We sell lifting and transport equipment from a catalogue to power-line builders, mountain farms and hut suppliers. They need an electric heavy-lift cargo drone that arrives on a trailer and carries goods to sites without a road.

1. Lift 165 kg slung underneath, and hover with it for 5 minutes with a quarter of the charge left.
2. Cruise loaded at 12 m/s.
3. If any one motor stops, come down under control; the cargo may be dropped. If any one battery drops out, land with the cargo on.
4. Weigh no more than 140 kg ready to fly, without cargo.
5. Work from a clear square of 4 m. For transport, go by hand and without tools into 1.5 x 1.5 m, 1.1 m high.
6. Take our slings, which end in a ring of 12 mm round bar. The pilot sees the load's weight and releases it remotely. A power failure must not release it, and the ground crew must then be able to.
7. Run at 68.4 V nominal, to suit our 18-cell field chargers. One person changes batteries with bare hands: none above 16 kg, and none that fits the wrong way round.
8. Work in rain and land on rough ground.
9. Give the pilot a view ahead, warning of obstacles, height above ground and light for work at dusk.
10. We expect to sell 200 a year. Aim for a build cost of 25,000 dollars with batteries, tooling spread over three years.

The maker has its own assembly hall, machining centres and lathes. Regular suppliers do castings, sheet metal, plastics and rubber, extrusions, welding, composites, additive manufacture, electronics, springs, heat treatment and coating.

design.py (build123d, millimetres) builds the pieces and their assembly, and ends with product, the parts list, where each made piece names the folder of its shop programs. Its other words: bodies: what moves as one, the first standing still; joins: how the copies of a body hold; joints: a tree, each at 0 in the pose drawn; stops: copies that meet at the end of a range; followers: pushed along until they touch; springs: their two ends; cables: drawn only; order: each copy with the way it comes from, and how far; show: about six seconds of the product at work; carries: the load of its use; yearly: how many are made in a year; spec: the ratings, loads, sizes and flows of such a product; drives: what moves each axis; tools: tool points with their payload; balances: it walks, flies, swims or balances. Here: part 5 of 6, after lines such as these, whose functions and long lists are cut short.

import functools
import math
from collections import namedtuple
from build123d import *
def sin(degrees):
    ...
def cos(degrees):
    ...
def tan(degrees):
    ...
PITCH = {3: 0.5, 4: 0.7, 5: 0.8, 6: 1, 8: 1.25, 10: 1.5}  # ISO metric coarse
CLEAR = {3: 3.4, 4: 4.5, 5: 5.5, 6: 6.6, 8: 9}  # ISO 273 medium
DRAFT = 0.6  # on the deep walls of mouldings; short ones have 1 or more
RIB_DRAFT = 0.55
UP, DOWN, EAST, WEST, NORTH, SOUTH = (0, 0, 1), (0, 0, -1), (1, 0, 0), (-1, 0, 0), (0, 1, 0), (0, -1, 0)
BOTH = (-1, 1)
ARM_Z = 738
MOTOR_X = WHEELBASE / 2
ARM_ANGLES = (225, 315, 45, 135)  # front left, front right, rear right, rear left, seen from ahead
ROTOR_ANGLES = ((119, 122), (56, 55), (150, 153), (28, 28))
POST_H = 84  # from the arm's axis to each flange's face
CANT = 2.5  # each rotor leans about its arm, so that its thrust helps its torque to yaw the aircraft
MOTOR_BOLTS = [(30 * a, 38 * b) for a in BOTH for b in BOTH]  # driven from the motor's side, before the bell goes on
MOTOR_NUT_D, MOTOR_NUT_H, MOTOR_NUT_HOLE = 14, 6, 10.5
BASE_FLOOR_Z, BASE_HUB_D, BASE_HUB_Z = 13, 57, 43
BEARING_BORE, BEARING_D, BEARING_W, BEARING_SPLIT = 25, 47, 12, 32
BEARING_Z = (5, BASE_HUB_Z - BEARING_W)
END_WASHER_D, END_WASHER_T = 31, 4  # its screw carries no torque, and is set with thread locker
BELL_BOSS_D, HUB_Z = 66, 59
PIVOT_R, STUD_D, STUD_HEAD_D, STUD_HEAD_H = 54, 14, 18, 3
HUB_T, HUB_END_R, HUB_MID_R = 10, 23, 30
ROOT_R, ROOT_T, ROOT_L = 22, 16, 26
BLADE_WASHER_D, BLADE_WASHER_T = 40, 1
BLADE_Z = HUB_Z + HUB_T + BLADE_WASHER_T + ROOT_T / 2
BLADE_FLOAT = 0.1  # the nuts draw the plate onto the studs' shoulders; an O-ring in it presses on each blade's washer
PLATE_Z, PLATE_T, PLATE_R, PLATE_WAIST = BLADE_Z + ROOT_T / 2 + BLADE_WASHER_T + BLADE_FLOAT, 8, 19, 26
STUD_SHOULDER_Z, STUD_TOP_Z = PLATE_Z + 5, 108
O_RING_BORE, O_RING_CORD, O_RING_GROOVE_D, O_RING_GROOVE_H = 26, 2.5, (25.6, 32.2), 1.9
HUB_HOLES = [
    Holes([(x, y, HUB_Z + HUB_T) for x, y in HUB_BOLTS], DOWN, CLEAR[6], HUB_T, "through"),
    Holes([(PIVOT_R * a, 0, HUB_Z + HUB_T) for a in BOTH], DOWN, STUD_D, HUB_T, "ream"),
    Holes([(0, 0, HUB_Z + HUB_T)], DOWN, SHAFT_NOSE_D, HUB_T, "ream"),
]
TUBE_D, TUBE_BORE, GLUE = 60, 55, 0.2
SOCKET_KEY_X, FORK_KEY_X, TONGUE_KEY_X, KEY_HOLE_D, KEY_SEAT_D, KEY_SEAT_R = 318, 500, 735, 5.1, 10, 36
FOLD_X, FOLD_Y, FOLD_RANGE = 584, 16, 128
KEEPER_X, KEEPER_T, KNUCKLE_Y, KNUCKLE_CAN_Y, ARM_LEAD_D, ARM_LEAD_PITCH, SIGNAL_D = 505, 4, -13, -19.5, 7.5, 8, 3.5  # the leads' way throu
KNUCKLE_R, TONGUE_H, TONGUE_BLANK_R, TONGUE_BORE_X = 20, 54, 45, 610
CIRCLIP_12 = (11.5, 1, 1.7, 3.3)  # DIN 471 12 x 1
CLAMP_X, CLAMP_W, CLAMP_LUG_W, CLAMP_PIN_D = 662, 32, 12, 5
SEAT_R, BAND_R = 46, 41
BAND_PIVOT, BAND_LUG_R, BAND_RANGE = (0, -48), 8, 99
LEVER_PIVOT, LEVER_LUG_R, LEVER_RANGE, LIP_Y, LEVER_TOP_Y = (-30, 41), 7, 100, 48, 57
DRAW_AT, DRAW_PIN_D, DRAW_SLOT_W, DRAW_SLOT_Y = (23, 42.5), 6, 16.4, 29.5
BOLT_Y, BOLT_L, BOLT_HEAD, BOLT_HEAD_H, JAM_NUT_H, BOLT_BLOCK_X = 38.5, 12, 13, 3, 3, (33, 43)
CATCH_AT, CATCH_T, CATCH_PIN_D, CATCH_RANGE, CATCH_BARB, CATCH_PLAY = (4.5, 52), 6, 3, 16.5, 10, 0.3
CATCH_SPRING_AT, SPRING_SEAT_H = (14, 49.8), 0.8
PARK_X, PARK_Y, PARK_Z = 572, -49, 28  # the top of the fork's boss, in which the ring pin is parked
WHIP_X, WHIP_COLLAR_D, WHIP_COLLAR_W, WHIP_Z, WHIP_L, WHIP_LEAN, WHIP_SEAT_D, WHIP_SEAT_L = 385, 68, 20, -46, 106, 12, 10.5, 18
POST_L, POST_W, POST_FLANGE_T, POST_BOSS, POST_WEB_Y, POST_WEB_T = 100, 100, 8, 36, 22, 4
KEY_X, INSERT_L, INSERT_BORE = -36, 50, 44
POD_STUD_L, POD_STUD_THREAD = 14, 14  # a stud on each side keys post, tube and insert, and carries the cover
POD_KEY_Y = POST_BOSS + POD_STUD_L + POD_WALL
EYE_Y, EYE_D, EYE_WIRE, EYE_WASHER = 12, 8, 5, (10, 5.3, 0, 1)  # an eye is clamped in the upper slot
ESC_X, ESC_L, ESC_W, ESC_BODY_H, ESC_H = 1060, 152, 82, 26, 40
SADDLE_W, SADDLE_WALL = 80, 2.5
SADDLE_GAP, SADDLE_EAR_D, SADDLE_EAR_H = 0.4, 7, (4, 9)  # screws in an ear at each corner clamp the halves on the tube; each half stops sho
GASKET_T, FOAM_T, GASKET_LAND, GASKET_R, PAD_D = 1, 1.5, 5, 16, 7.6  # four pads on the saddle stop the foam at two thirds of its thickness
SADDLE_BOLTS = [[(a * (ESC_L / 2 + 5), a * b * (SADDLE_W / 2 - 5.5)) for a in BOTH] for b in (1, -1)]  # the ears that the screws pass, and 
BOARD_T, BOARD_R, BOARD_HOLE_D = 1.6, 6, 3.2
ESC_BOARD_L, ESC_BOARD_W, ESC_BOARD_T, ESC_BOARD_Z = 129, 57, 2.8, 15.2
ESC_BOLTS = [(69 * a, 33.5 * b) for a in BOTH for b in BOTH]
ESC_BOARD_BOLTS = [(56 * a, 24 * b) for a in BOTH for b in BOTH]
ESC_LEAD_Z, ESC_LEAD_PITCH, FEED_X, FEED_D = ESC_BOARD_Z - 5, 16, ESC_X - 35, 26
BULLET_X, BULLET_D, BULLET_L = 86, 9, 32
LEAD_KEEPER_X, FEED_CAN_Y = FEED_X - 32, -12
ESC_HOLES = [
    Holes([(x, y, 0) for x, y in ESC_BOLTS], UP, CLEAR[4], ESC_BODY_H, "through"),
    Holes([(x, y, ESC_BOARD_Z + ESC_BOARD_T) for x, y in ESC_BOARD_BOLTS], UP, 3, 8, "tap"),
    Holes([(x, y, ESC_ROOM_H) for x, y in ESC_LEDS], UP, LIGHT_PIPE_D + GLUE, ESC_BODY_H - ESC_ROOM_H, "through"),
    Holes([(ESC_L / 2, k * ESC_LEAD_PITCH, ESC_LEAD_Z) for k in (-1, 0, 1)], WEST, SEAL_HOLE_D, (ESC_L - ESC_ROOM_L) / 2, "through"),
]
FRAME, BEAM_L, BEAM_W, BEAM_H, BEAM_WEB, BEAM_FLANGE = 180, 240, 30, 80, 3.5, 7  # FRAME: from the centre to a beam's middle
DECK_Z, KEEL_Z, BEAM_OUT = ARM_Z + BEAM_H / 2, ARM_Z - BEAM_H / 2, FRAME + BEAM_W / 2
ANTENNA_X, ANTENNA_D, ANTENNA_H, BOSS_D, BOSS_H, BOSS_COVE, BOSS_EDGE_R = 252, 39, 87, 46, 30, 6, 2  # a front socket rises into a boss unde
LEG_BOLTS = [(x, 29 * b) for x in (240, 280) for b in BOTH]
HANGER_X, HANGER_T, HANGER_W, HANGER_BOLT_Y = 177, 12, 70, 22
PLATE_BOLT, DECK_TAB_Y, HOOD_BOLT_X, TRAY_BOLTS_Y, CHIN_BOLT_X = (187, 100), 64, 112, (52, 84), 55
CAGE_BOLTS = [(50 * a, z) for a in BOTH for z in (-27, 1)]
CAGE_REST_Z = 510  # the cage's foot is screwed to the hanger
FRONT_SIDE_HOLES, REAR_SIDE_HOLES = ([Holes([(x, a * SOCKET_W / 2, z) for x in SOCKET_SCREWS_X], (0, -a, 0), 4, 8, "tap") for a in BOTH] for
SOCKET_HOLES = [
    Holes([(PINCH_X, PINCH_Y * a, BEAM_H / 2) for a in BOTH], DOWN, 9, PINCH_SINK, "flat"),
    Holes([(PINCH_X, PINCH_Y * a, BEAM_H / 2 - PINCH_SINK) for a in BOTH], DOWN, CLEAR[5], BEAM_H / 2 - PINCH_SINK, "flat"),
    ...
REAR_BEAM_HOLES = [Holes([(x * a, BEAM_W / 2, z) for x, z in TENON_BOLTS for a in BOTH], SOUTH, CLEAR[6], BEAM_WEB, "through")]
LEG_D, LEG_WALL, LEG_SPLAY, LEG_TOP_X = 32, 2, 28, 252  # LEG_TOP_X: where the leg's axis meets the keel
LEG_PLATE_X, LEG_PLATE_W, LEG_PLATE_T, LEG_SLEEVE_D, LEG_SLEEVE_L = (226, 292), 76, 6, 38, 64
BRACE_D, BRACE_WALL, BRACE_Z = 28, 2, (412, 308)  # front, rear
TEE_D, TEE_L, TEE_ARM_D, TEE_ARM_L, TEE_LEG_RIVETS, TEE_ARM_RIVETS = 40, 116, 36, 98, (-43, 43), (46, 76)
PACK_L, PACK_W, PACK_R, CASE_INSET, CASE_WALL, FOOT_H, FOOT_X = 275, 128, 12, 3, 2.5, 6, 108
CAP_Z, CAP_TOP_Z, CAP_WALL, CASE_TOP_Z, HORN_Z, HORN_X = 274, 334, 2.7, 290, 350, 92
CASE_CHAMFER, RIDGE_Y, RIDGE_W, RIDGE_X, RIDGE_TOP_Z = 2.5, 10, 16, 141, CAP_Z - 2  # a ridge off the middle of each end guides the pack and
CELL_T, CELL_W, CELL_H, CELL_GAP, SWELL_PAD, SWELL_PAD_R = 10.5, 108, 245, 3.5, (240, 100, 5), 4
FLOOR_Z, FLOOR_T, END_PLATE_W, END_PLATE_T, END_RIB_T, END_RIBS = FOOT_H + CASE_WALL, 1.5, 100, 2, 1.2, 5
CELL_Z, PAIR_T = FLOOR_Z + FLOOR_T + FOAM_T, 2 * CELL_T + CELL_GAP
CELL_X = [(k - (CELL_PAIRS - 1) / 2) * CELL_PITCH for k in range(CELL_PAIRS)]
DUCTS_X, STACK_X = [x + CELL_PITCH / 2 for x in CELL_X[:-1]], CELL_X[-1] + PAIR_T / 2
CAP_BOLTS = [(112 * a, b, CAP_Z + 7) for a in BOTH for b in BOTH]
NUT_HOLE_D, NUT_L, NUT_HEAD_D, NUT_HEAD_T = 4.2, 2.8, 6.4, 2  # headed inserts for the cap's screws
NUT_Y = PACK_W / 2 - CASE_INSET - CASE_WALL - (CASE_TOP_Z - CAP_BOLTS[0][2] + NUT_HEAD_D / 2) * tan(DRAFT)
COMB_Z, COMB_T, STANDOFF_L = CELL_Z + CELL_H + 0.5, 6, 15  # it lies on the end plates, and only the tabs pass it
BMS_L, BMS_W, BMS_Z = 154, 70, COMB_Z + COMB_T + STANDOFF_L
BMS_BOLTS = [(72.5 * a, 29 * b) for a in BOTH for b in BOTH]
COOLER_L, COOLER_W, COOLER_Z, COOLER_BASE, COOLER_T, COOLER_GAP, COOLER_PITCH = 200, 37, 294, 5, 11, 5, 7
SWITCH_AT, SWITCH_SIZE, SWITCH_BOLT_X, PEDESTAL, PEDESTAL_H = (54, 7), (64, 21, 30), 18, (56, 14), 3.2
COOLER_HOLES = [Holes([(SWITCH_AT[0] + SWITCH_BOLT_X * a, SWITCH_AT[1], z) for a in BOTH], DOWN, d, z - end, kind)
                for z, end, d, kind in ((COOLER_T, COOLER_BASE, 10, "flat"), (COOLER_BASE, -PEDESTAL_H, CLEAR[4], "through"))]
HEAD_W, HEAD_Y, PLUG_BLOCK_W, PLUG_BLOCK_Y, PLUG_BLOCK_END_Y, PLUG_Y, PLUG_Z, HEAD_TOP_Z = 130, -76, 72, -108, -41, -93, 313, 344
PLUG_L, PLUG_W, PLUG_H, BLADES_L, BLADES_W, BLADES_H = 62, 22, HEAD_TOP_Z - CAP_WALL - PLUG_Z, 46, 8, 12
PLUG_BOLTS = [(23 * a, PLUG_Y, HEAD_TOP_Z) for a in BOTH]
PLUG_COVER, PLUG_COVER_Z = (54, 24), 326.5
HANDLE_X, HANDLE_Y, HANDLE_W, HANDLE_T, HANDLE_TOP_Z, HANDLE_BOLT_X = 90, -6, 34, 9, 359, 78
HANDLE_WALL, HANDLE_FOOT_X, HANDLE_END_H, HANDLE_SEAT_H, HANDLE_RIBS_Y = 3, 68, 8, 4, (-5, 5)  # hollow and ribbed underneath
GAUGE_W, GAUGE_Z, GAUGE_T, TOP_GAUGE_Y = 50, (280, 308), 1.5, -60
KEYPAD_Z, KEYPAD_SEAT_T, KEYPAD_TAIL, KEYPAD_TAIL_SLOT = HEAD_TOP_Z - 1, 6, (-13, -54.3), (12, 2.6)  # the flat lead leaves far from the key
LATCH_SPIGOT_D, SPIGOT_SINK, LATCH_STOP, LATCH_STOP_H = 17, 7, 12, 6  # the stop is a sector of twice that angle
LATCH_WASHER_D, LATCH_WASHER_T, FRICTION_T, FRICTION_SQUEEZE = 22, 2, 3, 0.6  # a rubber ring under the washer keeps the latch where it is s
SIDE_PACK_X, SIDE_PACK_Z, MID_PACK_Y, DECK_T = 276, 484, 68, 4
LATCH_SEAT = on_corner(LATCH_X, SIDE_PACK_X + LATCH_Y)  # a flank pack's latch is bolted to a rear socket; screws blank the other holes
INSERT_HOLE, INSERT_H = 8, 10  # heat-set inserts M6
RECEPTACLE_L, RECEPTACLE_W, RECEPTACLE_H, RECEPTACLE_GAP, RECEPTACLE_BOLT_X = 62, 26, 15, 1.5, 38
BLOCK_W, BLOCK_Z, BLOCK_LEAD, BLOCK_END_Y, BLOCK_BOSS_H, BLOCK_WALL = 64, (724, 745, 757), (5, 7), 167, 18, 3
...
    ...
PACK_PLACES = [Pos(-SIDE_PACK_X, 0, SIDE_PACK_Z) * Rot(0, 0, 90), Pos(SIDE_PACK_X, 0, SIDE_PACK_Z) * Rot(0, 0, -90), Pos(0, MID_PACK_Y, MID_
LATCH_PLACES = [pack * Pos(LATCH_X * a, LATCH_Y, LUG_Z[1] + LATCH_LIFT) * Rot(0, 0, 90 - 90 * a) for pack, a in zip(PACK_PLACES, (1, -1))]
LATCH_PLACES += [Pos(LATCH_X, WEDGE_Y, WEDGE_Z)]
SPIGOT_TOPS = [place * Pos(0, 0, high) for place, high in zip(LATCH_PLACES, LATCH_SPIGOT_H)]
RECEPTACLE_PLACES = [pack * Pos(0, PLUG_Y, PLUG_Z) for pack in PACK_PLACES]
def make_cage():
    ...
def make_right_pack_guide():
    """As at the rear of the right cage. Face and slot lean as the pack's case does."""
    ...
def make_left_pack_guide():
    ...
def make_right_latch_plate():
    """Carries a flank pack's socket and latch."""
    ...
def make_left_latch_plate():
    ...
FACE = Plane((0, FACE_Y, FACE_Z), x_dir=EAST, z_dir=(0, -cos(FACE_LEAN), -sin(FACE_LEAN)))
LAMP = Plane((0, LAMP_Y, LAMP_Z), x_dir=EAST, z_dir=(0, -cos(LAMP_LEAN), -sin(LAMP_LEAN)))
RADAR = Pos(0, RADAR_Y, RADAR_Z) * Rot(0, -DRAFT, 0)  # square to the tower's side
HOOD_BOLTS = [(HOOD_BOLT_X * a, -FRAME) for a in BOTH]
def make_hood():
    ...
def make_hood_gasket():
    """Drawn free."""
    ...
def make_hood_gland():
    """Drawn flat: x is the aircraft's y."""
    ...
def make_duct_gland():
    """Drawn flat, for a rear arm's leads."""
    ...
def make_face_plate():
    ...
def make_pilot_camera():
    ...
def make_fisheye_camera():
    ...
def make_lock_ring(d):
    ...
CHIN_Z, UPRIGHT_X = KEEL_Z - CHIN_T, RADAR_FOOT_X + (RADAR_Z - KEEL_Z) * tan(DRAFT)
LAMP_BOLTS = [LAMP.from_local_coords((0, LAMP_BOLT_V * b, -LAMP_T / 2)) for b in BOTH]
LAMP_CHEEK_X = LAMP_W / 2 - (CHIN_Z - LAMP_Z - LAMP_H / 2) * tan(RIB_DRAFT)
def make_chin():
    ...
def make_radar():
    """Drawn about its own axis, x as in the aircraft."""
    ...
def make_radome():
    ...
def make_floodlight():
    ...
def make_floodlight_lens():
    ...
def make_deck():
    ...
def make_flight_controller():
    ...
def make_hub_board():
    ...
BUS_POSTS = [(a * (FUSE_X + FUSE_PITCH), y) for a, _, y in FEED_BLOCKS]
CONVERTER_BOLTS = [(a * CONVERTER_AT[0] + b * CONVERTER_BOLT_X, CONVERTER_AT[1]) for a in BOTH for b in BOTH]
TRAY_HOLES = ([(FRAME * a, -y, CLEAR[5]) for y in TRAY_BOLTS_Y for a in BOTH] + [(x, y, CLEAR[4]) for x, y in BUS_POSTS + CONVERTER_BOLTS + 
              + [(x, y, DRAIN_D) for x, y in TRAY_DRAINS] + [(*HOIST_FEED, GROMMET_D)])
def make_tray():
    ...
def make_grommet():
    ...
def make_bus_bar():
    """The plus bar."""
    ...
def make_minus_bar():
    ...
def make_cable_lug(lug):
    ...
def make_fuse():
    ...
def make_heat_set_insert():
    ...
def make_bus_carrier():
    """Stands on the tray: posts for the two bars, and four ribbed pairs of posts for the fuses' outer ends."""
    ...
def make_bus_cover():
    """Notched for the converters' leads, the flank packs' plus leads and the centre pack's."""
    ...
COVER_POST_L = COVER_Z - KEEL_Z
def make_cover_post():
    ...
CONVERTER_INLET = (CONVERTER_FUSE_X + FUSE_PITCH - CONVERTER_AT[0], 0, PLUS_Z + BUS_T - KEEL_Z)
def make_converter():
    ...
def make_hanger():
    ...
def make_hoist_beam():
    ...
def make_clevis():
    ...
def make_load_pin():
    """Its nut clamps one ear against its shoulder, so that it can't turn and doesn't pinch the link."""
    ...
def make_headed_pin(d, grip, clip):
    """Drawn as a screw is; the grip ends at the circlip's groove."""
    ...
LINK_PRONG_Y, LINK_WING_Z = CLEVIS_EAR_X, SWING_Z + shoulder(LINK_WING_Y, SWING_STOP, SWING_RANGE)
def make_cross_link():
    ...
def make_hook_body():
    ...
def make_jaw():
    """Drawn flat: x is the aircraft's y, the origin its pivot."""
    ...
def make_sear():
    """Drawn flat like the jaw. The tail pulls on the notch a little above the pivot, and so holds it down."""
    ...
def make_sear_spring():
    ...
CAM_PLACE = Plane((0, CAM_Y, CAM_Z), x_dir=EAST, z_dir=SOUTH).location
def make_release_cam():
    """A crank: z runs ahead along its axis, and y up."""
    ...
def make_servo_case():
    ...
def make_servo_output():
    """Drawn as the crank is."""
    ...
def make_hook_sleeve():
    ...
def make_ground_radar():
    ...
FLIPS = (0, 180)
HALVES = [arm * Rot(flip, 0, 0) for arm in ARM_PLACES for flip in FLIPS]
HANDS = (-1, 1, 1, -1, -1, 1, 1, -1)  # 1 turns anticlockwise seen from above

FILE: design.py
MOTORS = [half * Pos(MOTOR_X, 0, POST_H) * Rot(CANT * hand, 0, 0) for half, hand in zip(HALVES, HANDS)]
SADDLES = [half * Pos(ESC_X, 0, 0) * Rot(90, 0, 0) for half in HALVES]
POSTS = [half * Pos(MOTOR_X, 0, 0) for half, hand in zip(HALVES, HANDS) if hand > 0]
ESCS = [saddle * Pos(0, 0, SADDLE_W / 2 + GASKET_T) for saddle in SADDLES]
PARKED = [angle for pair in ROTOR_ANGLES for angle in pair]
ROTORS = [motor * Rot(0, 0, (PARKED[k] - ARM_ANGLES[k // 2]) * (1, -1)[k % 2]) for k, motor in enumerate(MOTORS)]
BLADES = [rotor * Pos(0, 0, BLADE_Z) * Rot(FLIPS[k % 2], 0, 0) * Rot(0, 0, half) * Pos(PIVOT_R, 0, 0) for k, rotor in enumerate(ROTORS) for half in (0, 180)]
CLAMPS = [arm * Plane((CLAMP_X, 0, 0), x_dir=NORTH, z_dir=EAST).location for arm in ARM_PLACES]
BEAMS = [Pos(0, 0, ARM_Z) * Rot(0, 0, angle) * Pos(0, FRAME, 0) for angle in (180, 0, 90, -90)]  # front, rear, left, right
FLANKS = [Rot(0, 0, 180), Location()]
SPARE_SEATS = [(2, 1), (3, -1)]  # socket and side
WHIP_PLACE = Pos(WHIP_X, 0, 0) * Rot(-90, 0, 0)  # the collar's seat faces sideways, over the hole in the stub
CROSS_PIN_PLACE, JAW_PIN_PLACE = facing((0, -LINK_PRONG_Y[1], ROLL_Z), NORTH), facing((HOOK_T / 2, *JAW_AT), WEST)


def on_bar(studs, z):
    return [Pos(x, y, z + BUS_T) * Rot(0, 0, heading) for x, y, heading in studs]


FUSES, PACK_LUGS = on_bar(FUSE_STUDS, PLUS_Z), on_bar(PACK_STUDS[0], PLUS_Z) + on_bar(PACK_STUDS[1], MINUS_Z)
FUSE_ENDS = [fuse * Pos(FUSE_PITCH, 0, FUSE_TAB_T) for fuse in FUSES]
FEED_LUGS, CONVERTER_LUGS = FUSE_ENDS[:-2] + on_bar(MINUS_FEED_STUDS, MINUS_Z), on_bar(CONVERTER_STUDS, MINUS_Z)
TERMINALS = [place * Pos(0, 0, t) for places, t in ((FUSES, FUSE_TAB_T), (FUSE_ENDS[-2:], 0), (CONVERTER_LUGS, CONVERTER_LUG.t), (PACK_LUGS, PACK_LUG.t),
                                                    (FEED_LUGS, FEED_LUG.t)) for place in places]
GAUGES = [Plane((a * (PACK_L / 2 - 1), 0, sum(GAUGE_Z) / 2), x_dir=NORTH, z_dir=(a, 0, 0)).location for a in BOTH]
COOLER = Plane((0, -PACK_W / 2, COOLER_Z), x_dir=EAST, z_dir=SOUTH).location
PLUG_FRONT = Plane((0, PLUG_BLOCK_Y + (PLUG_COVER_Z - PLUG_Z) * tan(1), PLUG_COVER_Z), x_dir=EAST, z_dir=(0, -cos(1), sin(1))).location

if __name__ == "__main__":
    def copies(piece, places, within=(Location(),)):
        return [place * inner * piece for place in places for inner in within]

    def screws(kind, d, length, places, spots, along):
        return copies(make_screw(kind, d, length), places, [facing(spot, along) for spot in spots])

    def rivets(grip, spots, d):
        return copies(make_rivet(grip), [facing(at + out * d / 2, -out) for at, out in spots])

    HERE = [Location()]
    assembly = Compound(children=[
        *copies(make_front_socket(), ARM_PLACES[:2]),  # Front socket
        *copies(make_rear_socket(), ARM_PLACES[2:]),  # Rear socket
        BEAMS[0] * make_front_beam(),  # Front beam-1
        BEAMS[1] * make_rear_beam(),  # Rear beam-1
        *copies(make_side_beam(), BEAMS[2:]),  # Side beam
        *screws("ISO7380", 6, 16, BEAMS, REAR_BEAM_HOLES[0].at, SOUTH),  # Tenon screw
        *screws("ISO4762", 5, 30, ARM_PLACES, SOCKET_HOLES[1].at, DOWN),  # Pinch screw
        *copies(make_screw("ISO7380", 4, 6), [arm * facing(spot, row.along) for i, arm in enumerate(ARM_PLACES) for row in (FRONT_SIDE_HOLES, REAR_SIDE_HOLES)[i > 1] for spot in row.at]),  # Socket side screw
        *copies(make_screw("ISO7380", 6, 10), [ARM_PLACES[i] * Pos(LATCH_SEAT[0], a * LATCH_SEAT[1], BEAM_H / 2) for i, a in SPARE_SEATS]),  # Socket top screw
        *copies(make_antenna(), ARM_PLACES[:2], [Pos(ANTENNA_X, 0, BEAM_H / 2 + BOSS_H)]),  # Satellite antenna
        *copies(make_skid(), SKID_PLACES),  # Skid
        *copies(make_compass(), ARM_PLACES[:2], [facing(COMPASS_TOP, LEG_DOWN)]),  # Compass
        BRACE_PLACES[0] * make_front_brace(),  # Front brace-1
        BRACE_PLACES[1] * make_rear_brace(),  # Rear brace-1
        *copies(make_left_tee_shell(), TEE_PLACES),  # Left tee shell
        *copies(make_right_tee_shell(), TEE_PLACES),  # Right tee shell
        *rivets(TEE_D / 2 - LEG_D / 2 + LEG_WALL + 0.4, TEE_LEG_SPOTS, TEE_D),  # Leg rivet
        *rivets(TEE_ARM_D / 2 - BRACE_D / 2 + BRACE_WALL + 0.4, TEE_ARM_SPOTS, TEE_ARM_D),  # Brace rivet
        *copies(make_leg_plate(), ARM_PLACES),  # Leg plate
        *copies(make_leg_sleeve(), ARM_PLACES),  # Leg sleeve
        *copies(make_leg_stop(), ARM_PLACES),  # Leg stop
        *rivets(LEG_SLEEVE_D / 2 - LEG_D / 2 + LEG_WALL + 0.4, SLEEVE_SPOTS, LEG_SLEEVE_D),  # Sleeve rivet
        *screws("ISO4762", 6, 16, ARM_PLACES, [(x, y, -BEAM_H / 2 - LEG_PLATE_T) for x, y in LEG_BOLTS], UP),  # Leg screw
        *copies(make_stub_tube(), ARM_PLACES),  # Stub tube
        *copies(make_whip_collar(), ARM_PLACES, [WHIP_PLACE]),  # Whip collar
        *copies(make_whip(), ARM_PLACES, [WHIP_PLACE * Pos(0, 0, WHIP_Z)]),  # Radio whip
        *copies(make_fork(), ARM_PLACES),  # Hinge fork
        *screws("ISO7380", 5, 10, ARM_PLACES, [(x, 0, -KEY_SEAT_R) for x in (SOCKET_KEY_X, FORK_KEY_X)], UP),  # Stub key screw
        *copies(make_ring_pin(), ARM_PLACES, [Pos(PARK_X, PARK_Y, PARK_Z)]),  # Ring pin
        *copies(make_clamp_seat(), CLAMPS),  # Clamp seat
        *screws("ISO7380", 4, 10, CLAMPS, [(1 - SEAT_R, 0, 0)], EAST),  # Seat screw
        *copies(make_clamp_band(), CLAMPS),  # Clamp band
        *copies(make_dowel(DRAW_PIN_D, CLAMP_W), CLAMPS, [Pos(*DRAW_AT, -CLAMP_W / 2)]),  # Draw pin
        *copies(make_hexagon(BOLT_HEAD, BOLT_HEAD_H, 6, BOLT_L), CLAMPS, [facing((DRAW_AT[0] + DRAW_PIN_D / 2 + BOLT_HEAD_H, BOLT_Y, 0), EAST)]),  # Draw bolt
        *copies(make_hexagon(10, JAM_NUT_H, 6), CLAMPS, [facing((BOLT_BLOCK_X[0], BOLT_Y, 0), EAST)]),  # Draw nut
        *copies(make_lever_catch(), CLAMPS, [Pos(*CATCH_AT, 0)]),  # Lever catch
        *copies(make_dowel(CATCH_PIN_D, CLAMP_W), CLAMPS, [Pos(*CATCH_AT, -CLAMP_W / 2)]),  # Catch pin
        *copies(make_catch_spring(), CLAMPS, [facing((*CATCH_SPRING_AT, 0), SOUTH)]),  # Catch spring
        *copies(make_clamp_lever(), CLAMPS),  # Clamp lever
        *copies(make_dowel(CLAMP_PIN_D, CLAMP_W), CLAMPS, [Pos(*pivot, -CLAMP_W / 2) for pivot in (BAND_PIVOT, LEVER_PIVOT)]),  # Clamp pin
        *copies(make_hinge_pin(), ARM_PLACES, [Pos(FOLD_X, FOLD_Y, 0)]),  # Hinge pin
        *copies(make_cable_keeper(), ARM_PLACES, [Plane((KEEPER_X, 0, 0), x_dir=NORTH, z_dir=EAST).location]),  # Cable keeper
        *copies(make_circlip(*CIRCLIP_12), ARM_PLACES, [Pos(FOLD_X, FOLD_Y, HINGE_GROOVE[2] - CIRCLIP_12[1])]),  # Hinge circlip
        *copies(make_tongue(), ARM_PLACES),  # Hinge tongue
        *copies(make_hinge_bush(), ARM_PLACES, [facing((FOLD_X, FOLD_Y, a * TONGUE_H / 2), (0, 0, -a)) for a in (1, -1)]),  # Hinge bush
        *copies(make_arm_tube(), ARM_PLACES),  # Arm tube
        *screws("ISO7380", 5, 6, ARM_PLACES, [(TONGUE_KEY_X, 0, -TUBE_D / 2)], UP),  # Arm key screw
        *copies(make_lead_keeper(), ARM_PLACES, [Plane((LEAD_KEEPER_X, 0, 0), x_dir=NORTH, z_dir=EAST).location]),  # Lead keeper
        *copies(make_saddle(), SADDLES),  # Controller saddle

        *screws("TAPPING", 2.9, 13, SADDLES, [(x, y, SADDLE_EAR_H[0]) for x, y in SADDLE_BOLTS[0]], DOWN),  # Saddle screw
        *copies(make_tube_insert(), ARM_PLACES, [Pos(MOTOR_X + KEY_X, 0, 0)]),  # Tube insert
        *copies(make_motor_post(), POSTS),  # Motor post
        *copies(make_post_stud(), HALVES, [facing((MOTOR_X + KEY_X, POST_BOSS, 0), SOUTH)]),  # Post stud
        *copies(make_pod_cover(), ARM_PLACES, [Pos(MOTOR_X, 0, 0)]),  # Post cover
        *screws("ISO7380", 5, 10, HALVES, [(MOTOR_X + KEY_X, POD_KEY_Y + 0.04, 0)], SOUTH),  # Post screw
        *copies(make_tie_eye(), ARM_PLACES, [EYE_PLACE]),  # Tie eye
        *copies(ring(*EYE_WASHER), ARM_PLACES, [EYE_INSIDE]),  # Eye washer
        *copies(make_hexagon(8, 4.7, 5), ARM_PLACES, [EYE_INSIDE * Pos(0, 0, EYE_WASHER[3])]),  # Eye nut
        *copies(make_esc_housing(), ESCS),  # Controller housing
        *copies(make_thermal_pad(), ESCS),  # Thermal pad
        *copies(make_esc_board(), ESCS, [Pos(0, 0, ESC_BOARD_Z)]),  # Controller board
        *screws("ISO4762", 3, 8, ESCS, [(x, y, ESC_BOARD_Z) for x, y in ESC_BOARD_BOLTS], UP),  # Board screw
        *copies(make_lamp_lens(), ESCS),  # Position lamp lens
        *copies(make_lead_seal(), ESCS, [facing(spot, WEST) for spot in ESC_HOLES[-1].at]),  # Lead seal
        *copies(make_esc_gasket(), ESCS, [Pos(0, 0, -(FOAM_T + GASKET_T) / 2)]),  # Controller gasket
        *copies(make_feed_socket(), SADDLES, [Pos(FEED_X - ESC_X, 0, 0)]),  # Feed socket
        *copies(make_feed_plug(), ESCS, [Pos(FEED_X - ESC_X, 0, ESC_BOARD_Z)]),  # Feed plug
        *copies(make_phase_connector(), ESCS, [Pos(BULLET_X, k * ESC_LEAD_PITCH, ESC_LEAD_Z) for k in (-1, 0, 1)]),  # Phase connector
        *screws("TAPPING", 4.2, 38, ESCS, [(x, y, ESC_BODY_H) for x, y in ESC_BOLTS], DOWN),  # Controller screw
        *copies(make_motor_base(), MOTORS),  # Motor base
        *screws("ISO4762", 8, 30, MOTORS, [(x, y, BASE_FLOOR_Z) for x, y in MOTOR_BOLTS], DOWN),  # Motor screw
        *copies(make_motor_nut(), MOTORS, [facing((x, y, -POST_FLANGE_T), UP) for x, y in MOTOR_BOLTS]),  # Motor nut
        *copies(make_stator(), MOTORS),  # Stator
        *copies(ring(BEARING_D, BEARING_SPLIT + 0.1, 0, BEARING_W), MOTORS, [Pos(0, 0, z) for z in BEARING_Z]),  # Bearing outer ring
        *copies(ring(BEARING_SPLIT, BEARING_BORE, 0, BEARING_W), ROTORS, [Pos(0, 0, z) for z in BEARING_Z]),  # Bearing inner ring
        *copies(make_motor_shaft(), ROTORS),  # Motor shaft
        *copies(make_bearing_spacer(), ROTORS, [Pos(0, 0, BEARING_Z[0] + BEARING_W)]),  # Bearing spacer
        *copies(make_shaft_washer(), ROTORS, [Pos(0, 0, BEARING_Z[0])]),  # Shaft washer
        *screws("ISO7380", 8, 16, ROTORS, [(0, 0, BEARING_Z[0] - END_WASHER_T)], UP),  # Shaft screw
        *copies(make_bell(), ROTORS),  # Motor bell
        *copies(make_magnet_ring(), ROTORS),  # Magnet ring
        *copies(make_fan_cover(), ROTORS),  # Fan cover
        *copies(make_hub_bar(), ROTORS),  # Hub bar
        *screws("ISO4762", 6, 25, ROTORS, HUB_HOLES[0].at, DOWN),  # Hub screw
        *copies(make_blade_stud(), ROTORS, [Pos(PIVOT_R * a, 0, 0) for a in (1, -1)]),  # Blade stud
        *copies(ring(BLADE_WASHER_D, STUD_D + 0.2, 0, BLADE_WASHER_T), ROTORS, [Pos(PIVOT_R * a, 0, z) for z in (HUB_Z + HUB_T, BLADE_Z + ROOT_T / 2) for a in (1, -1)]),  # Blade washer
        *copies(make_blade_ring(), ROTORS, [Pos(PIVOT_R * a, 0, PLATE_Z + (O_RING_GROOVE_H - BLADE_FLOAT) / 2) for a in (1, -1)]),  # Blade ring
        *copies(make_blade(1), [place for k, place in enumerate(BLADES) if HANDS[k // 2] > 0]),  # Anticlockwise blade
        *copies(make_blade(-1), [place for k, place in enumerate(BLADES) if HANDS[k // 2] < 0]),  # Clockwise blade
        *copies(make_clamp_plate(), ROTORS),  # Clamp plate
        *copies(make_locknut(), ROTORS, [Pos(PIVOT_R * a, 0, PLATE_Z + PLATE_T) for a in (1, -1)]),  # Blade nut
        *copies(make_hanger(), [Pos(HANGER_X * a, 0, 0) for a in BOTH]),  # Hanger
        *screws("ISO4762", 6, 20, HERE, [(HANGER_X * a, HANGER_BOLT_Y * b, KEEL_Z + BEAM_FLANGE) for a in BOTH for b in BOTH], DOWN),  # Hanger screw
        Location() * make_hoist_beam(),  # Hoist beam-1
        *screws("ISO7380", 6, 25, FLANKS, [(HANGER_X + HANGER_T / 2, HANGER_BOLT_Y * b, HOIST_Z + HOIST_T / 2) for b in BOTH], WEST),  # Hoist screw
        *screws("ISO7380", 4, 6, HERE, HOIST_HOLES[2].at, NORTH),  # Beam screw
        Pos(GROUND_RADAR_X, 0, HOIST_Z) * make_ground_radar(),  # Ground radar-1
        *screws("ISO7380", 4, 12, HERE, [(x, y, z - 4) for x, y, z in HOIST_HOLES[1].at], UP),  # Ground radar screw
        Location() * make_clevis(),  # Hook clevis-1
        *screws("ISO4762", 8, 20, HERE, CLEVIS_HOLES[0].at, UP),  # Clevis screw
        Pos(0, 0, SWING_Z) * make_load_pin(),  # Load pin-1
        facing((CLEVIS_EAR_X[1], 0, SWING_Z), WEST) * make_locknut(),  # Load pin nut-1
        Location() * make_cross_link(),  # Cross link-1
        CROSS_PIN_PLACE * make_headed_pin(ROLL_PIN_D, CROSS_PIN_GRIP, CIRCLIP_8),  # Cross pin-1
        CROSS_PIN_PLACE * Pos(0, 0, -CROSS_PIN_GRIP - CIRCLIP_8[1]) * make_circlip(*CIRCLIP_8),  # Cross pin circlip-1
        Location() * make_hook_body(),  # Hook body-1
        Plane((-JAW_T / 2, *JAW_AT), x_dir=NORTH, z_dir=EAST).location * make_jaw(),  # Hook jaw-1
        JAW_PIN_PLACE * make_headed_pin(JAW_PIN_D, JAW_PIN_GRIP, CIRCLIP_10),  # Jaw pin-1
        JAW_PIN_PLACE * Pos(0, 0, -JAW_PIN_GRIP - CIRCLIP_10[1]) * make_circlip(*CIRCLIP_10),  # Jaw pin circlip-1
        facing((-HOOK_T / 2, *JAW_STOP), WEST) * make_dowel(STOP_PIN_D, HOOK_T),  # Jaw stop-1
        Plane((-JAW_T / 2, *SEAR_AT), x_dir=NORTH, z_dir=EAST).location * make_sear(),  # Hook sear-1
        facing((-HOOK_T / 2, *SEAR_AT), WEST) * make_dowel(SEAR_PIN_D, HOOK_T),  # Sear pin-1
        Pos(*SEAR_SPRING_AT) * make_sear_spring(),  # Sear spring-1
        CAM_PLACE * make_release_cam(),  # Release cam-1
        Location() * make_servo_case(),  # Hook servo-1
        CAM_PLACE * make_servo_output(),  # Hook servo output-1
        *screws("ISO4762", 3, 10, HERE, [(x, SERVO_Y + 3, z) for x, z in SERVO_BOLTS], SOUTH),  # Servo screw
        Location() * make_hook_sleeve(),  # Hook sleeve-1
        *screws("ISO7380", 3, 8, HERE, [(CHEEK_BOLT_X * a, -HOOK_W / 2 - SLEEVE_WALL, SLEEVE_BOLT_Z) for a in BOTH], NORTH),  # Sleeve screw
        Location() * make_tray(),  # Tray-1
        Pos(*HOIST_FEED, KEEL_Z) * make_grommet(),  # Grommet-1
        *screws("ISO7380", 5, 8, HERE, [(x, y, KEEL_Z - TRAY_T) for x, y, _ in TRAY_HOLES[:4]], UP),  # Tray screw
        Location() * make_bus_carrier(),  # Bus carrier-1
        *copies(make_heat_set_insert(), FUSES[:-2], [Pos(FUSE_PITCH, 0, 0)]),  # Fuse insert
        *screws("TAPPING", 4.2, 13, HERE, [(x, y, KEEL_Z - TRAY_T) for x, y in BUS_POSTS], UP),  # Carrier screw
        Pos(0, 0, PLUS_Z) * make_bus_bar(),  # Bus bar-1
        Pos(0, 0, MINUS_Z) * make_minus_bar(),  # Minus bar-1
        *screws("TAPPING", 4.2, 13, HERE, [(x, y, z + BUS_T) for bolts, z in zip(BAR_BOLTS, (PLUS_Z, MINUS_Z)) for x, y in bolts], DOWN),  # Bar screw
        *copies(make_fuse(), FUSES[:-2]),  # Rotor fuse
        *copies(make_fuse(), FUSES[-2:]),  # Converter fuse
        *copies(make_cable_lug(PACK_LUG), PACK_LUGS),  # Cable lug
        *copies(make_cable_lug(FEED_LUG), FEED_LUGS),  # Feed lug
        *copies(make_cable_lug(CONVERTER_LUG), CONVERTER_LUGS),  # Converter lug
        *copies(ring(*SPRING_WASHER), TERMINALS),  # Terminal washer
        *screws("ISO7380", 6, 12, TERMINALS, [(0, 0, SPRING_WASHER[-1])], DOWN),  # Terminal screw
        *copies(make_converter(), [Pos(a * CONVERTER_AT[0], CONVERTER_AT[1], KEEL_Z) * flank for a, flank in zip(BOTH, FLANKS)]),  # Converter
        *screws("ISO7380", 4, 10, HERE, [(x, y, KEEL_Z - TRAY_T) for x, y in CONVERTER_BOLTS], UP),  # Converter screw
        *copies(make_cover_post(), [Pos(x, y, KEEL_Z) for x, y in COVER_POSTS]),  # Cover post
        Pos(0, 0, COVER_Z) * make_bus_cover(),  # Bus cover-1
        *copies(make_screw("ISO7380", 4, 8), [facing((x, y, z), way) for z, way in ((KEEL_Z - TRAY_T, UP), (COVER_Z + COVER_T, DOWN)) for x, y in COVER_POSTS]),  # Cover screw
        *copies(make_duct_gland(), [Plane((0, REAR_WALL_Y[0] - GLAND_T * (a < 0), 0), x_dir=(a, 0, 0), z_dir=(0, -a, 0)).location for a in BOTH]),  # Duct gland
        Location() * make_deck(),  # Deck-1
        Pos(0, 0, HOOD_SEAT_Z - GASKET_T) * make_hood_gasket(),  # Hood gasket-1
        *copies(make_hood_gland(), [Plane((a * PORT_X - GLAND_T * (a < 0), 0, 0), x_dir=NORTH, z_dir=EAST).location for a in BOTH]),  # Hood gland
        *screws("ISO7380", 5, 10, HERE, [(x, y, DECK_Z + DECK_T) for x, y in DECK_BOLTS], DOWN),  # Deck screw
        Pos(*COMPUTER_AT, DECK_Z + DECK_T) * make_flight_controller(),  # Flight controller-1
        *screws("TAPPING", 4.2, 13, HERE, [(x, y, DECK_Z + DECK_T + 3) for x, y in COMPUTER_BOLTS], DOWN),  # Flight controller screw
        Pos(*HUB_AT, DECK_Z + DECK_T + HUB_LIFT) * make_hub_board(),  # Hub board-1
        *screws("TAPPING", 2.9, 9.5, [Pos(*HUB_AT, DECK_Z + DECK_T + HUB_LIFT)], [(x, y, BOARD_T) for x, y in HUB_BOARD_BOLTS], DOWN),  # Hub board screw
        *copies(make_cage(), FLANKS),  # Pack cage
        *screws("TAPPING", 4.2, 40, FLANKS, [(FRAME - BEAM_W / 2, y, ARM_Z + z) for y, z in CAGE_BOLTS], EAST),  # Cage screw
        *screws("TAPPING", 4.2, 25, FLANKS, [(HANGER_X - HANGER_T / 2, 0, CAGE_REST_Z)], EAST),  # Cage foot screw
        *copies(make_left_pack_guide(), FLANKS),  # Left pack guide
        *copies(make_right_pack_guide(), FLANKS),  # Right pack guide
        *screws("TAPPING", 4.2, 16, FLANKS, [(x, y, BLOCK_Z[2]) for x, y, _ in BLOCK_PILOTS], DOWN),  # Guide screw
        Location() * make_left_latch_plate(),  # Left latch plate-1
        Location() * make_right_latch_plate(),  # Right latch plate-1
        *screws("ISO7380", 5, 10, HERE, [(PLATE_BOLT[0] * a, PLATE_BOLT[1], DECK_Z + DECK_T) for a in BOTH], DOWN),  # Latch plate screw
        *copies(make_pack_socket(), RECEPTACLE_PLACES),  # Pack socket
        *screws("ISO7380", 5, 16, RECEPTACLE_PLACES[:2], [(RECEPTACLE_BOLT_X * a, 0, 5 - RECEPTACLE_H) for a in BOTH], DOWN),  # Flank socket screw
        *screws("TAPPING", 4.2, 16, RECEPTACLE_PLACES[2:], [(RECEPTACLE_BOLT_X * a, 0, 5 - RECEPTACLE_H) for a in BOTH], DOWN),  # Centre socket screw
        *copies(make_flank_latch(), LATCH_PLACES[:2]),  # Flank latch
        LATCH_PLACES[2] * make_centre_latch(),  # Centre latch-1
        *copies(ring(LATCH_WASHER_D, LATCH_SPIGOT_D, -FRICTION_T, 0), SPIGOT_TOPS),  # Friction ring
        *copies(ring(LATCH_WASHER_D, CLEAR[6], 0, LATCH_WASHER_T), SPIGOT_TOPS),  # Latch washer
        *screws("ISO7380", 6, 50, SPIGOT_TOPS[:2], [(0, 0, LATCH_WASHER_T)], DOWN),  # Latch screw
        SPIGOT_TOPS[2] * make_heat_set_insert(),  # Latch insert-1
        *screws("ISO7380", 6, 12, SPIGOT_TOPS[2:], [(0, 0, LATCH_WASHER_T)], DOWN),  # Centre latch screw
        Location() * make_chin(),  # Chin-1
        *screws("ISO7380", 5, 10, HERE, [(CHIN_BOLT_X * k, -FRAME, CHIN_Z) for k in (-1, 0, 1)], UP),  # Chin screw
        RADAR * make_radar(),  # Radar-1
        RADAR * make_radome(),  # Radome-1
        *screws("ISO4762", 4, 14, [RADAR], [(RADAR_FOOT_X - UPRIGHT_T + 2 * (RADAR_Z + z - 3 - KEEL_Z) * tan(DRAFT), y, z) for y, z in RADAR_BOLTS], EAST),  # Radar screw
        LAMP.location * make_floodlight(),  # Floodlight-1
        LAMP.location * make_floodlight_lens(),  # Floodlight lens-1
        *copies(make_screw("ISO7380", 4, 10), [facing((a * (LAMP_CHEEK_X + LAMP_CHEEK_T - (CHIN_Z - p.Z - 3) * tan(RIB_DRAFT)), p.Y, p.Z), (-a, 0, 0)) for a in BOTH for p in LAMP_BOLTS]),  # Floodlight screw
        Location() * make_hood(),  # Hood-1
        *screws("ISO4762", 5, 14, HERE, [(x, y, HOOD_SEAT_Z + HOOD_LUG_T) for x, y in HOOD_BOLTS], DOWN),  # Front hood screw
        *screws("TAPPING", 4.2, 13, HERE, [(x, y, HOOD_SEAT_Z + HOOD_LUG_T) for x, y in HOOD_REAR_BOLTS], DOWN),  # Rear hood screw
        FACE.location * make_face_plate(),  # Face plate-1
        *screws("TAPPING", 2.9, 13, [FACE.location], [(x, v, FACE_T - FACE_WALL) for x, v in FACE_BOLTS], DOWN),  # Face screw
        FACE.location * Pos(0, DOME_V, FACE_T + DOME_SEAT) * make_pilot_camera(),  # Pilot camera-1
        FACE.location * Pos(0, DOME_V, FACE_T + DOME_SEAT - FACE_WALL) * make_lock_ring(DOME_D),  # Pilot camera ring-1
        FACE.location * Pos(0, FISHEYE_V, FACE_T) * make_fisheye_camera(),  # Fisheye camera-1
        FACE.location * Pos(0, FISHEYE_V, FACE_T - FACE_WALL) * make_lock_ring(FISHEYE_D),  # Fisheye camera ring-1
        *copies(make_pack_case(), PACK_PLACES),  # Pack case
        *copies(make_thread_insert(), PACK_PLACES, [facing((x, b * NUT_Y, z), (0, b, 0)) for x, b, z in CAP_BOLTS]),  # Thread insert
        *copies(make_ridge_plug(), PACK_PLACES, [Pos(0, RIDGE_Y, 0) * flank for flank in FLANKS]),  # Ridge plug

        *copies(make_cell_floor(), PACK_PLACES, [Pos(0, 0, FLOOR_Z)]),  # Cell floor
        *copies(make_floor_cushion(), PACK_PLACES, [Pos(0, 0, FLOOR_Z + FLOOR_T)]),  # Floor cushion
        *copies(make_end_plate(), PACK_PLACES, [Plane((a * STACK_X, 0, CELL_Z), x_dir=UP, z_dir=(a, 0, 0)).location for a in BOTH]),  # End plate
        *copies(make_air_duct(), PACK_PLACES, [Pos(x, 0, 0) for x in DUCTS_X]),  # Air duct
        *copies(make_cell_pair(), PACK_PLACES, [Pos(x, 0, CELL_Z) for x in CELL_X]),  # Cell pair
        *copies(make_swell_pad(), PACK_PLACES, [Plane((x - SWELL_PAD[2] / 2, 0, CELL_Z + CELL_H / 2), x_dir=UP, z_dir=EAST).location for x in CELL_X]),  # Swell pad
        *copies(make_cell_comb(), PACK_PLACES, [Pos(0, 0, COMB_Z)]),  # Cell comb
        *copies(make_standoff(), PACK_PLACES, [Pos(x, y, COMB_Z + COMB_T) for x, y in BMS_BOLTS]),  # Standoff
        *copies(make_monitor_board(), PACK_PLACES, [Pos(0, 0, BMS_Z)]),  # Monitor board
        *screws("ISO4762", 3, 8, PACK_PLACES, [(x, y, BMS_Z + BOARD_T) for x, y in BMS_BOLTS], DOWN),  # Monitor board screw
        *copies(make_pack_cap(), PACK_PLACES),  # Pack cap
        *copies(make_screw("ISO7380", 3, 8), PACK_PLACES, [facing((x, b * (PACK_W / 2 - (PLUG_Z - z - 2.85) * tan(DRAFT)), z), (0, -b, 0)) for x, b, z in CAP_BOLTS]),  # Cap screw
        *copies(make_switch_heat_sink(), PACK_PLACES, [COOLER]),  # Switch heat sink
        *copies(make_pack_switch(), PACK_PLACES, [COOLER * Pos(*SWITCH_AT, -PEDESTAL_H)]),  # Pack switch
        *screws("ISO4762", 4, 16, [pack * COOLER for pack in PACK_PLACES], COOLER_HOLES[1].at, DOWN),  # Switch screw
        *copies(make_keypad_seat(), PACK_PLACES),  # Keypad seat
        *copies(make_pack_plug(), RECEPTACLE_PLACES),  # Pack plug
        *screws("ISO7380", 4, 8, PACK_PLACES, PLUG_BOLTS, DOWN),  # Plug screw
        *copies(make_gauge_panel(), PACK_PLACES, GAUGES),  # Gauge panel
        *copies(make_pack_keypad(), PACK_PLACES, [Pos(0, TOP_GAUGE_Y, KEYPAD_Z)]),  # Pack keypad
        *copies(make_plug_cover(), PACK_PLACES, [PLUG_FRONT]),  # Plug cover
        *copies(make_pack_handle(), PACK_PLACES),  # Pack handle
        *screws("TAPPING", 4.2, 19, PACK_PLACES, [(HANDLE_BOLT_X * a, HANDLE_Y, CAP_TOP_Z + HANDLE_SEAT_H) for a in BOTH], DOWN),  # Handle screw
    ])

BLACK, GREY, TAN, DARK = "#232426 anodised aluminium", "#8f98a3 plastic", "#b9ab9f plastic", "#2c2d30 plastic"
CARBON = "#2a2b2d plastic"


def made(material, finish, *names, **more):
    return {name: {"folder": name.lower().replace(" ", "_"), "material": material, "finish": finish, **more} for name in names}


def standard(size, *names):
    return {name: {"bought": size, "finish": "stainless steel"} for name in names}


def unit(name, sold_as, material, finish, grams, **more):
    return {name: {"bought": sold_as, "material": material, "finish": finish, "grams": grams, **more}}


def thread(male, d, start, end, pitch=None):
    return {"male": male, "d": d, "pitch": pitch or PITCH[d], "from": list(start), "to": list(end)}


def barrel(male, d, start, end):
    return thread(male, d - 2 * BARREL_STEP, (0, 0, start), (0, 0, end), 1)


MOTOR_KIT = "frameless outrunner motor 155 x 25, 36 slots, 42 poles, 45 rpm/V, 68.4 V, 32 N m and 6 kW rated, 55 N m and 13 kW peak"
SERVO = "sealed low-profile servo 12 V 20 W, 4.5 N m, metal gears, 6 mm shaft with two flats, CAN"
CONNECTOR = "blind-mating battery connector 100 V 400 A, floating contacts, six signal contacts"
FEED_CONNECTOR = "keyed board-to-wire connector 100 V 150 A, two power and six signal contacts"
FUSE = "bolt-down fuse 100 V, 30 mm between M6 holes, "
RIVET = "blind rivet 4.8 x 12, dome, aluminium, grip 6 to 8"
HEAT_SET = "heat-set brass insert M6 x 10 for a tapered 8 mm hole"
FLOODLIGHT = "floodlight 12 V 20 W, ten LEDs, IP67"
PIECES = {
    **made("aluminium 6061-T6", BLACK, "Front socket", "Rear socket", "Clamp seat", "Clamp band", "Controller housing", "Motor base", "Hanger", "Hoist beam", "Hook clevis",
           "Switch heat sink"),
    **made("aluminium 6061-T6", "#2c2d30 paint", "Rear brace", "Leg plate", "Leg sleeve"),
    **made("aluminium 6061-T6", "#2c2d30 paint", "Skid", "Front brace"),  # bent soft over a mandrel, then heat-treated to T6
    **made("aluminium 6061-T6", "#d4d6d8 anodised aluminium", "Clamp lever", "Motor bell", "Hook body"),
    **made("aluminium 6061-T6", "aluminium", "Tube insert", "Bearing spacer", "Leg stop"),
    **made("aluminium 6063-T6", BLACK, "Front beam", "Rear beam", "Side beam", "Motor post"),
    **made("aluminium 7075-T6", BLACK, "Hinge fork", "Hinge tongue", "Hub bar", "Clamp plate", "Lever catch", "Cross link"),
    **made("aluminium 5052-H32", BLACK, "Tray"),
    **made("alloy steel 42CrMo4", "zinc steel", "Motor shaft", "Shaft washer", "Hinge pin", "Hook jaw", "Hook sear", "Release cam"),  # bought quenched and tempered
    **made("alloy steel 42CrMo4", "zinc steel", "Blade stud", threads=[thread(True, 8, (0, 0, STUD_RELIEF[2]), (0, 0, STUD_TOP_Z))]),
    **made("phosphor bronze", "bronze", "Hinge bush"),
    **made("stainless steel 304", "stainless steel", "Catch spring", "Sear spring"),
    **made("copper", "tin", "Bus bar", "Minus bar"),
    **made("rubber EPDM", "black rubber", "Cable keeper", "Lead keeper", "Hood gland", "Duct gland"),
    **made("foam", "black rubber", "Controller gasket", "Hood gasket", "Floor cushion", "Swell pad"),  # closed-cell EPDM
    **made("acrylic", "#3a3c40 plastic", "Gauge panel", "Plug cover"),
    **made("PC", "#e4e7ec plastic", "Position lamp lens"),
    **made("FR4", "green plastic", "Controller board", "Hub board", "Monitor board"),
    **made("PA12", DARK, "Left latch plate", "Right latch plate", "Keypad seat", "Ridge plug"),
    **made("PA6-GF30", DARK, "Bus carrier", "Left pack guide", "Right pack guide"),
    **made("PA6-GF30", DARK, "Controller saddle", "Fan cover", "Pack cage", "Left tee shell", "Right tee shell", "Whip collar", "Deck", "Chin", "Pack handle", "Hook sleeve"),
    **made("ASA", GREY, "Post cover", "Hood", "Radome"),
    **made("ASA", DARK, "Face plate"),
    **made("PC-ABS V0", TAN, "Pack case", "Pack cap", "End plate"),
    **made("ABS", DARK, "Cell comb", "Cell floor", "Bus cover"),
    **made("PA6-GF30", "#f08022 plastic", "Flank latch", "Centre latch"),
    **standard("ISO4762 M3x8", "Board screw", "Monitor board screw"), **standard("ISO4762 M3x10", "Servo screw"), **standard("ISO4762 M4x14", "Radar screw"),
    **standard("ISO4762 M5x14", "Front hood screw"), **standard("ISO4762 M5x30", "Pinch screw"), **standard("ISO4762 M6x16", "Leg screw"),
    **standard("ISO4762 M6x20", "Hanger screw"), **standard("ISO4762 M6x25", "Hub screw"), **standard("ISO4762 M8x20", "Clevis screw"),
    **standard("ISO4762 M8x30", "Motor screw"), **standard("ISO4762 M4x16", "Switch screw"),
    **standard("ISO7380 M3x8", "Cap screw", "Sleeve screw"), **standard("ISO7380 M4x6", "Socket side screw", "Beam screw"),
    **standard("ISO7380 M4x8", "Cover screw", "Plug screw"), **standard("ISO7380 M4x10", "Converter screw", "Seat screw", "Floodlight screw"),
    **standard("ISO7380 M4x12", "Ground radar screw"), **standard("ISO7380 M5x6", "Arm key screw"),
    **standard("ISO7380 M5x8", "Tray screw"), **standard("ISO7380 M5x10", "Deck screw", "Latch plate screw", "Stub key screw", "Post screw", "Chin screw"),
    **standard("ISO7380 M5x16", "Flank socket screw"),
    **standard("ISO7380 M6x10", "Socket top screw"), **standard("ISO7380 M6x12", "Terminal screw", "Centre latch screw"), **standard("ISO7380 M6x16", "Tenon screw"),
    **standard("ISO7380 M6x25", "Hoist screw"), **standard("ISO7380 M6x50", "Latch screw"), **standard("ISO7380 M8x16", "Shaft screw"),
    **standard("TAPPING 2.9x9.5", "Hub board screw"), **standard("TAPPING 2.9x13", "Face screw", "Saddle screw"),
    **standard("TAPPING 4.2x13", "Carrier screw", "Bar screw", "Flight controller screw", "Rear hood screw"),
    **standard("TAPPING 4.2x16", "Centre socket screw", "Guide screw"),
    **standard("TAPPING 4.2x19", "Handle screw"), **standard("TAPPING 4.2x25", "Cage foot screw"), **standard("TAPPING 4.2x38", "Controller screw"),
    **standard("TAPPING 4.2x40", "Cage screw"),
    **standard("ISO7040 M8", "Blade nut", "Load pin nut"), **standard("ISO4035 M6", "Draw nut"), **standard("ISO4032 M5", "Eye nut"),
    **standard("ISO7089 M5", "Eye washer"),
    **standard("ISO2338 3x32", "Catch pin"), **standard("ISO2338 5x32", "Clamp pin"), **standard("ISO2338 6x32", "Draw pin"), **standard("ISO2338 5x26", "Jaw stop"),
    **standard("ISO2338 6x26", "Sear pin"),
    "Blade ring": {"bought": "ORING 26x2.5", "finish": "black rubber"},
    **standard("BEARING 6005", "Bearing outer ring", "Bearing inner ring"),
    **unit("Leg rivet", RIVET, "aluminium", "aluminium", 1.4, set=True),
    **unit("Brace rivet", RIVET, "aluminium", "aluminium", 1.4, set=True),
    **unit("Sleeve rivet", "blind rivet 4.8 x 10, dome, stainless, grip 4 to 6", "stainless steel", "stainless steel", 2.8, set=True),
    **unit("Motor nut", "press-in nut M8 for a 10.5 mm hole", "stainless steel", "stainless steel", 5, threads=[thread(False, 8, (0, 0, -2), (0, 0, MOTOR_NUT_H))]),
    **unit("Draw bolt", "thrust bolt M6 x 12, hardened flat head, 13 across flats", "alloy steel", "zinc steel", 6, threads=[thread(True, 6, (0, 0, 0), (0, 0, -BOLT_L))]),
    **unit("Hinge circlip", "shaft circlip DIN 471 12 x 1, groove 11.5 x 1.1", "spring steel", "blackened steel", 0.5),
    **unit("Cross pin", "headed clevis pin 8 f8 with circlip groove, grip 30.2, hardened stainless 420", "stainless steel 420", "stainless steel", 15),
    **unit("Jaw pin", "headed clevis pin 10 f8 with circlip groove, grip 26.2, hardened stainless 420", "stainless steel 420", "stainless steel", 20),
    **unit("Cross pin circlip", "shaft circlip DIN 471 8 x 0.8, groove 7.6 x 0.9, stainless", "stainless spring steel", "stainless steel", 0.2),
    **unit("Jaw pin circlip", "shaft circlip DIN 471 10 x 1, groove 9.6 x 1.1, stainless", "stainless spring steel", "stainless steel", 0.3),
    **unit("Blade washer", "acetal thrust washer 14.2 x 40 x 1", "POM", "#303030 plastic", 1.5),
    **unit("Latch washer", "extra large washer ISO 7094 6.6 x 22 x 2", "stainless steel", "stainless steel", 5.4),
    **unit("Terminal washer", "conical spring washer DIN 6796 6.4 x 14 x 1.5", "spring steel", "zinc steel", 1.4),
    **unit("Thread insert", "headed brass press-in insert M3, barbed, for a 4.2 mm hole", "brass", "brass", 0.6,
           threads=[thread(False, 3, (0, 0, -NUT_L), (0, 0, NUT_HEAD_T))]),
    **unit("Fuse insert", HEAT_SET, "brass", "brass", 1.9, threads=[thread(False, 6, (0, 0, 0), (0, 0, -INSERT_H))]),
    **unit("Latch insert", HEAT_SET, "brass", "brass", 1.9, threads=[thread(False, 6, (0, 0, 0), (0, 0, -INSERT_H))]),
    **unit("Lead seal", "silicone single-wire seal for a 6 mm lead in a 9 mm hole", "silicone", "black rubber", 0.5),
    **unit("Friction ring", "rubber washer 17 x 22 x 3, EPDM 70", "rubber EPDM", "black rubber", 0.6),
    **unit("Grommet", "rubber grommet for a 12 mm hole in 2 mm sheet, bore 8", "rubber EPDM", "black rubber", 0.8),
    **unit("Tie eye", "collar eye bolt M5 x 10, 8 mm eye", "stainless steel", "stainless steel", 10, threads=[thread(True, 5, (0, 0, -1), (0, 0, -10))]),
    **unit("Ring pin", "ball-lock pin 8 x 25 with button, ring and wire lanyard, hardened 17-4PH, 30 kN in single shear", "stainless steel 17-4PH", "stainless steel", 17),
    **unit("Stub tube", "roll-wrapped carbon tube 60 x 55, cut to 274", "carbon fibre epoxy", CARBON, 190),
    **unit("Arm tube", "roll-wrapped carbon tube 60 x 55, cut to 622", "carbon fibre epoxy", CARBON, 435),
    **unit("Anticlockwise blade", "carbon folding propeller blade 63 inch, 14 mm bore, CCW", "carbon fibre epoxy", CARBON, 310),
    **unit("Clockwise blade", "carbon folding propeller blade 63 inch, 14 mm bore, CW", "carbon fibre epoxy", CARBON, 310),
    **unit("Stator", MOTOR_KIT, "electrical steel and copper", "copper", 1350),
    **unit("Magnet ring", MOTOR_KIT, "steel and neodymium", "steel", 680),
    **unit("Thermal pad", "thermal gap pad 55 x 46, 1 mm free, 6 W/mK", "silicone", "#9db4c8 rubber", 6),
    **unit("Satellite antenna", "helical RTK satellite antenna, M10 stud, 5 V", "ASA", DARK, 45, threads=[thread(True, 10, (0, 0, 0), (0, 0, -12))]),
    **unit("Compass", "potted three-axis compass for a 28 mm tube, 5 V 0.1 W, CAN", "PC", DARK, 22),
    **unit("Radio whip", "elbow whip antenna 2.4 and 5.8 GHz", "TPU", DARK, 15),
    **unit("Cell pair", "lithium pouch cells 2S, 7.6 V 33 Ah, 12 C and 20 C for 10 s, with thermistor", "lithium polymer", "aluminium", 1200),
    **unit("Air duct", "twin-wall polycarbonate sheet 4 mm with 6 mm flutes, black, flame-retardant, cut to 216 x 121", "PC", DARK, 24),
    **unit("Standoff", "hexagon standoff M3 x 15, male and female, nylon", "PA66", DARK, 0.5,
           threads=[thread(True, 3, (0, 0, 0), (0, 0, -6)), thread(False, 3, (0, 0, STANDOFF_L), (0, 0, STANDOFF_L - 8))]),
    **unit("Post stud", "hexagon standoff M5 x 14, female, with a 14 mm stud, stainless", "stainless steel", "stainless steel", 6.5,
           threads=[thread(True, 5, (0, 0, -1), (0, 0, -POD_STUD_THREAD)), thread(False, 5, (0, 0, POD_STUD_L), (0, 0, POD_STUD_L - 10))]),
    **unit("Cable lug", "bare ring terminal 35 mm2, M6", "copper, tinned", "tin", 11),
    **unit("Feed lug", "bare ring terminal 16 mm2, M6", "copper, tinned", "tin", 5),
    **unit("Converter lug", "bare ring terminal 2.5 mm2, M6", "copper, tinned", "tin", 1),
    **unit("Rotor fuse", FUSE + "150 A", "copper and PA66", DARK, 5),
    **unit("Converter fuse", FUSE + "30 A", "copper and PA66", DARK, 5),
    **unit("Feed socket", FEED_CONNECTOR + ", wire side", "PA66 and copper", DARK, 20),
    **unit("Feed plug", FEED_CONNECTOR + ", board side", "PA66 and copper", DARK, 12),
    **unit("Phase connector", "sleeved bullet connector pair 7 mm, 160 A, sealed", "copper and PA66", DARK, 7),
    **unit("Pack keypad", "self-adhesive membrane keypad 50 x 28 with one key and four LEDs, 3.3 V, flat lead", "PET", "#3a3c40 plastic", 3),
    **unit("Pack switch", "solid-state high-side battery switch 100 V 400 A, 600 A for 10 s, 0.5 mOhm, isolated base, with fuse, current sensor and pre-charge",
           "aluminium", "aluminium", 130, threads=[thread(False, 4, (SWITCH_BOLT_X * a, 0, 0), (SWITCH_BOLT_X * a, 0, -10)) for a in BOTH]),
    **unit("Pack plug", CONNECTOR + ", pack side", "PA66 and copper", DARK, 70,
           threads=[thread(False, 4, (x, 0, PLUG_H), (x, 0, PLUG_H - 8)) for x, *_ in PLUG_BOLTS]),
    **unit("Pack socket", CONNECTOR + ", aircraft side, finger-safe to IP2X", "PA66 and copper", DARK, 80),
    **unit("Converter", "potted DC converter 40 to 90 V in, 12 V 120 W out, common minus, fused", "aluminium", "aluminium", 85,
           threads=[thread(False, 4, (a * CONVERTER_BOLT_X, 0, 0), (a * CONVERTER_BOLT_X, 0, 10)) for a in BOTH]
           + [thread(False, 6, CONVERTER_INLET, (*CONVERTER_INLET[:2], CONVERTER_INLET[2] - 12))]),
    **unit("Cover post", "hexagon standoff M4 x 55, female both ends, nylon", "PA66", DARK, 2.4,
           threads=[thread(False, 4, (0, 0, 0), (0, 0, 10)), thread(False, 4, (0, 0, COVER_POST_L), (0, 0, COVER_POST_L - 10))]),
    # The nose sheds rain but isn't sealed, so the flight controller comes in a sealed case.
    **unit("Flight controller", "flight controller 12 V 8 W with two diode-ORed supply inlets, two inertial sensors on dampers, barometer, RTK receiver, video radio, "
           "four CAN ports, two compass ports and two isolated Ethernet ports", "aluminium", "aluminium", 190),
    **unit("Radar", "4D imaging radar 12 V 12 W, CAN", "aluminium", DARK, 520,
           threads=[thread(False, 4, (RADAR_FOOT_X, *at), (RADAR_FOOT_X + 12, *at)) for at in RADAR_BOLTS]),
    **unit("Ground radar", "ground radar altimeter 12 V 3 W, CAN", "PC", DARK, 110),
    **unit("Pilot camera", "dome pilot camera 12 V 4 W, Ethernet, M54 x 1 barrel", "PC", "#08080a glossy plastic", 120, threads=[barrel(True, DOME_D, -1, -PILOT_CAMERA_L)]),
    **unit("Pilot camera ring", "slotted lock ring M54 x 1", "aluminium", BLACK, 9, threads=[barrel(False, DOME_D, 0, -LOCK_RING_H)]),
    **unit("Fisheye camera", "fisheye camera 12 V 2 W, Ethernet, M20 x 1 barrel", "aluminium", "#55585c glossy plastic", 25, threads=[barrel(True, FISHEYE_D, -1, -FISHEYE_L)]),
    **unit("Fisheye camera ring", "slotted lock ring M20 x 1", "aluminium", BLACK, 4, threads=[barrel(False, FISHEYE_D, 0, -LOCK_RING_H)]),
    **unit("Floodlight", FLOODLIGHT, "aluminium", "#55575a paint", 140,
           threads=[thread(False, 4, *[(a * x, LAMP_BOLT_V * b, -LAMP_T / 2) for x in (LAMP_W / 2, LAMP_W / 2 - 10)]) for a in BOTH for b in BOTH]),
    **unit("Floodlight lens", FLOODLIGHT, "PC", "#e4e7ec plastic", 4),
    **unit("Load pin", "load measuring pin 10 mm, 5 kN, CAN, 12 V", "stainless steel", "stainless steel", 50,
           threads=[thread(True, 8, (CLEVIS_EAR_X[1] - 2, 0, 0), (CLEVIS_EAR_X[1] + 11, 0, 0))]),
    **unit("Hook servo", SERVO, "aluminium", DARK, 72),
    **unit("Hook servo output", SERVO, "steel", "steel", 3),
}


def one(name, k=0):
    return f"{name}-{k + 1}"


def some(name, k, each):
    """The copies of a piece that belong to the k-th arm, motor or pack."""
    return [one(name, k * each + j) for j in range(each)]


def of(k, **counts):
    return [copy for name, each in counts.items() for copy in some(name.replace("_", " "), k, each)]


def xyz(v):
    return [round(c, 4) for c in v]


def put(names, way=None, travel=0, **more):
    return {"put": [names] if isinstance(names, str) else names, **({"from": xyz(way), "travel": travel} if way is not None else {}), **more}


def group(name, *steps):
    return {"group": name, "steps": list(steps)}


def hinge(name, on, moves, place, at, axis, span=None, **more):
    return {"name": name, "type": "hinge", "on": on, "moves": moves, "at": xyz(moved(place, at)), "axis": xyz(swung(place, axis)),
            **({"range": span} if span else {}), **more}


ARMS = ("front left", "front right", "rear right", "rear left")
ROTOR_NAMES = [f"{arm} {level} rotor" for arm in ARMS for level in ("upper", "lower")]
PACKS = ("left", "right", "centre")
SOCKETS, LATCHES = of(0, Front_socket=2, Rear_socket=2), of(0, Flank_latch=2, Centre_latch=1)
BLADE_COPIES = [one("Anticlockwise blade" if HANDS[k // 2] > 0 else "Clockwise blade", 2 * HANDS[:k // 2].count(HANDS[k // 2]) + k % 2) for k in range(16)]
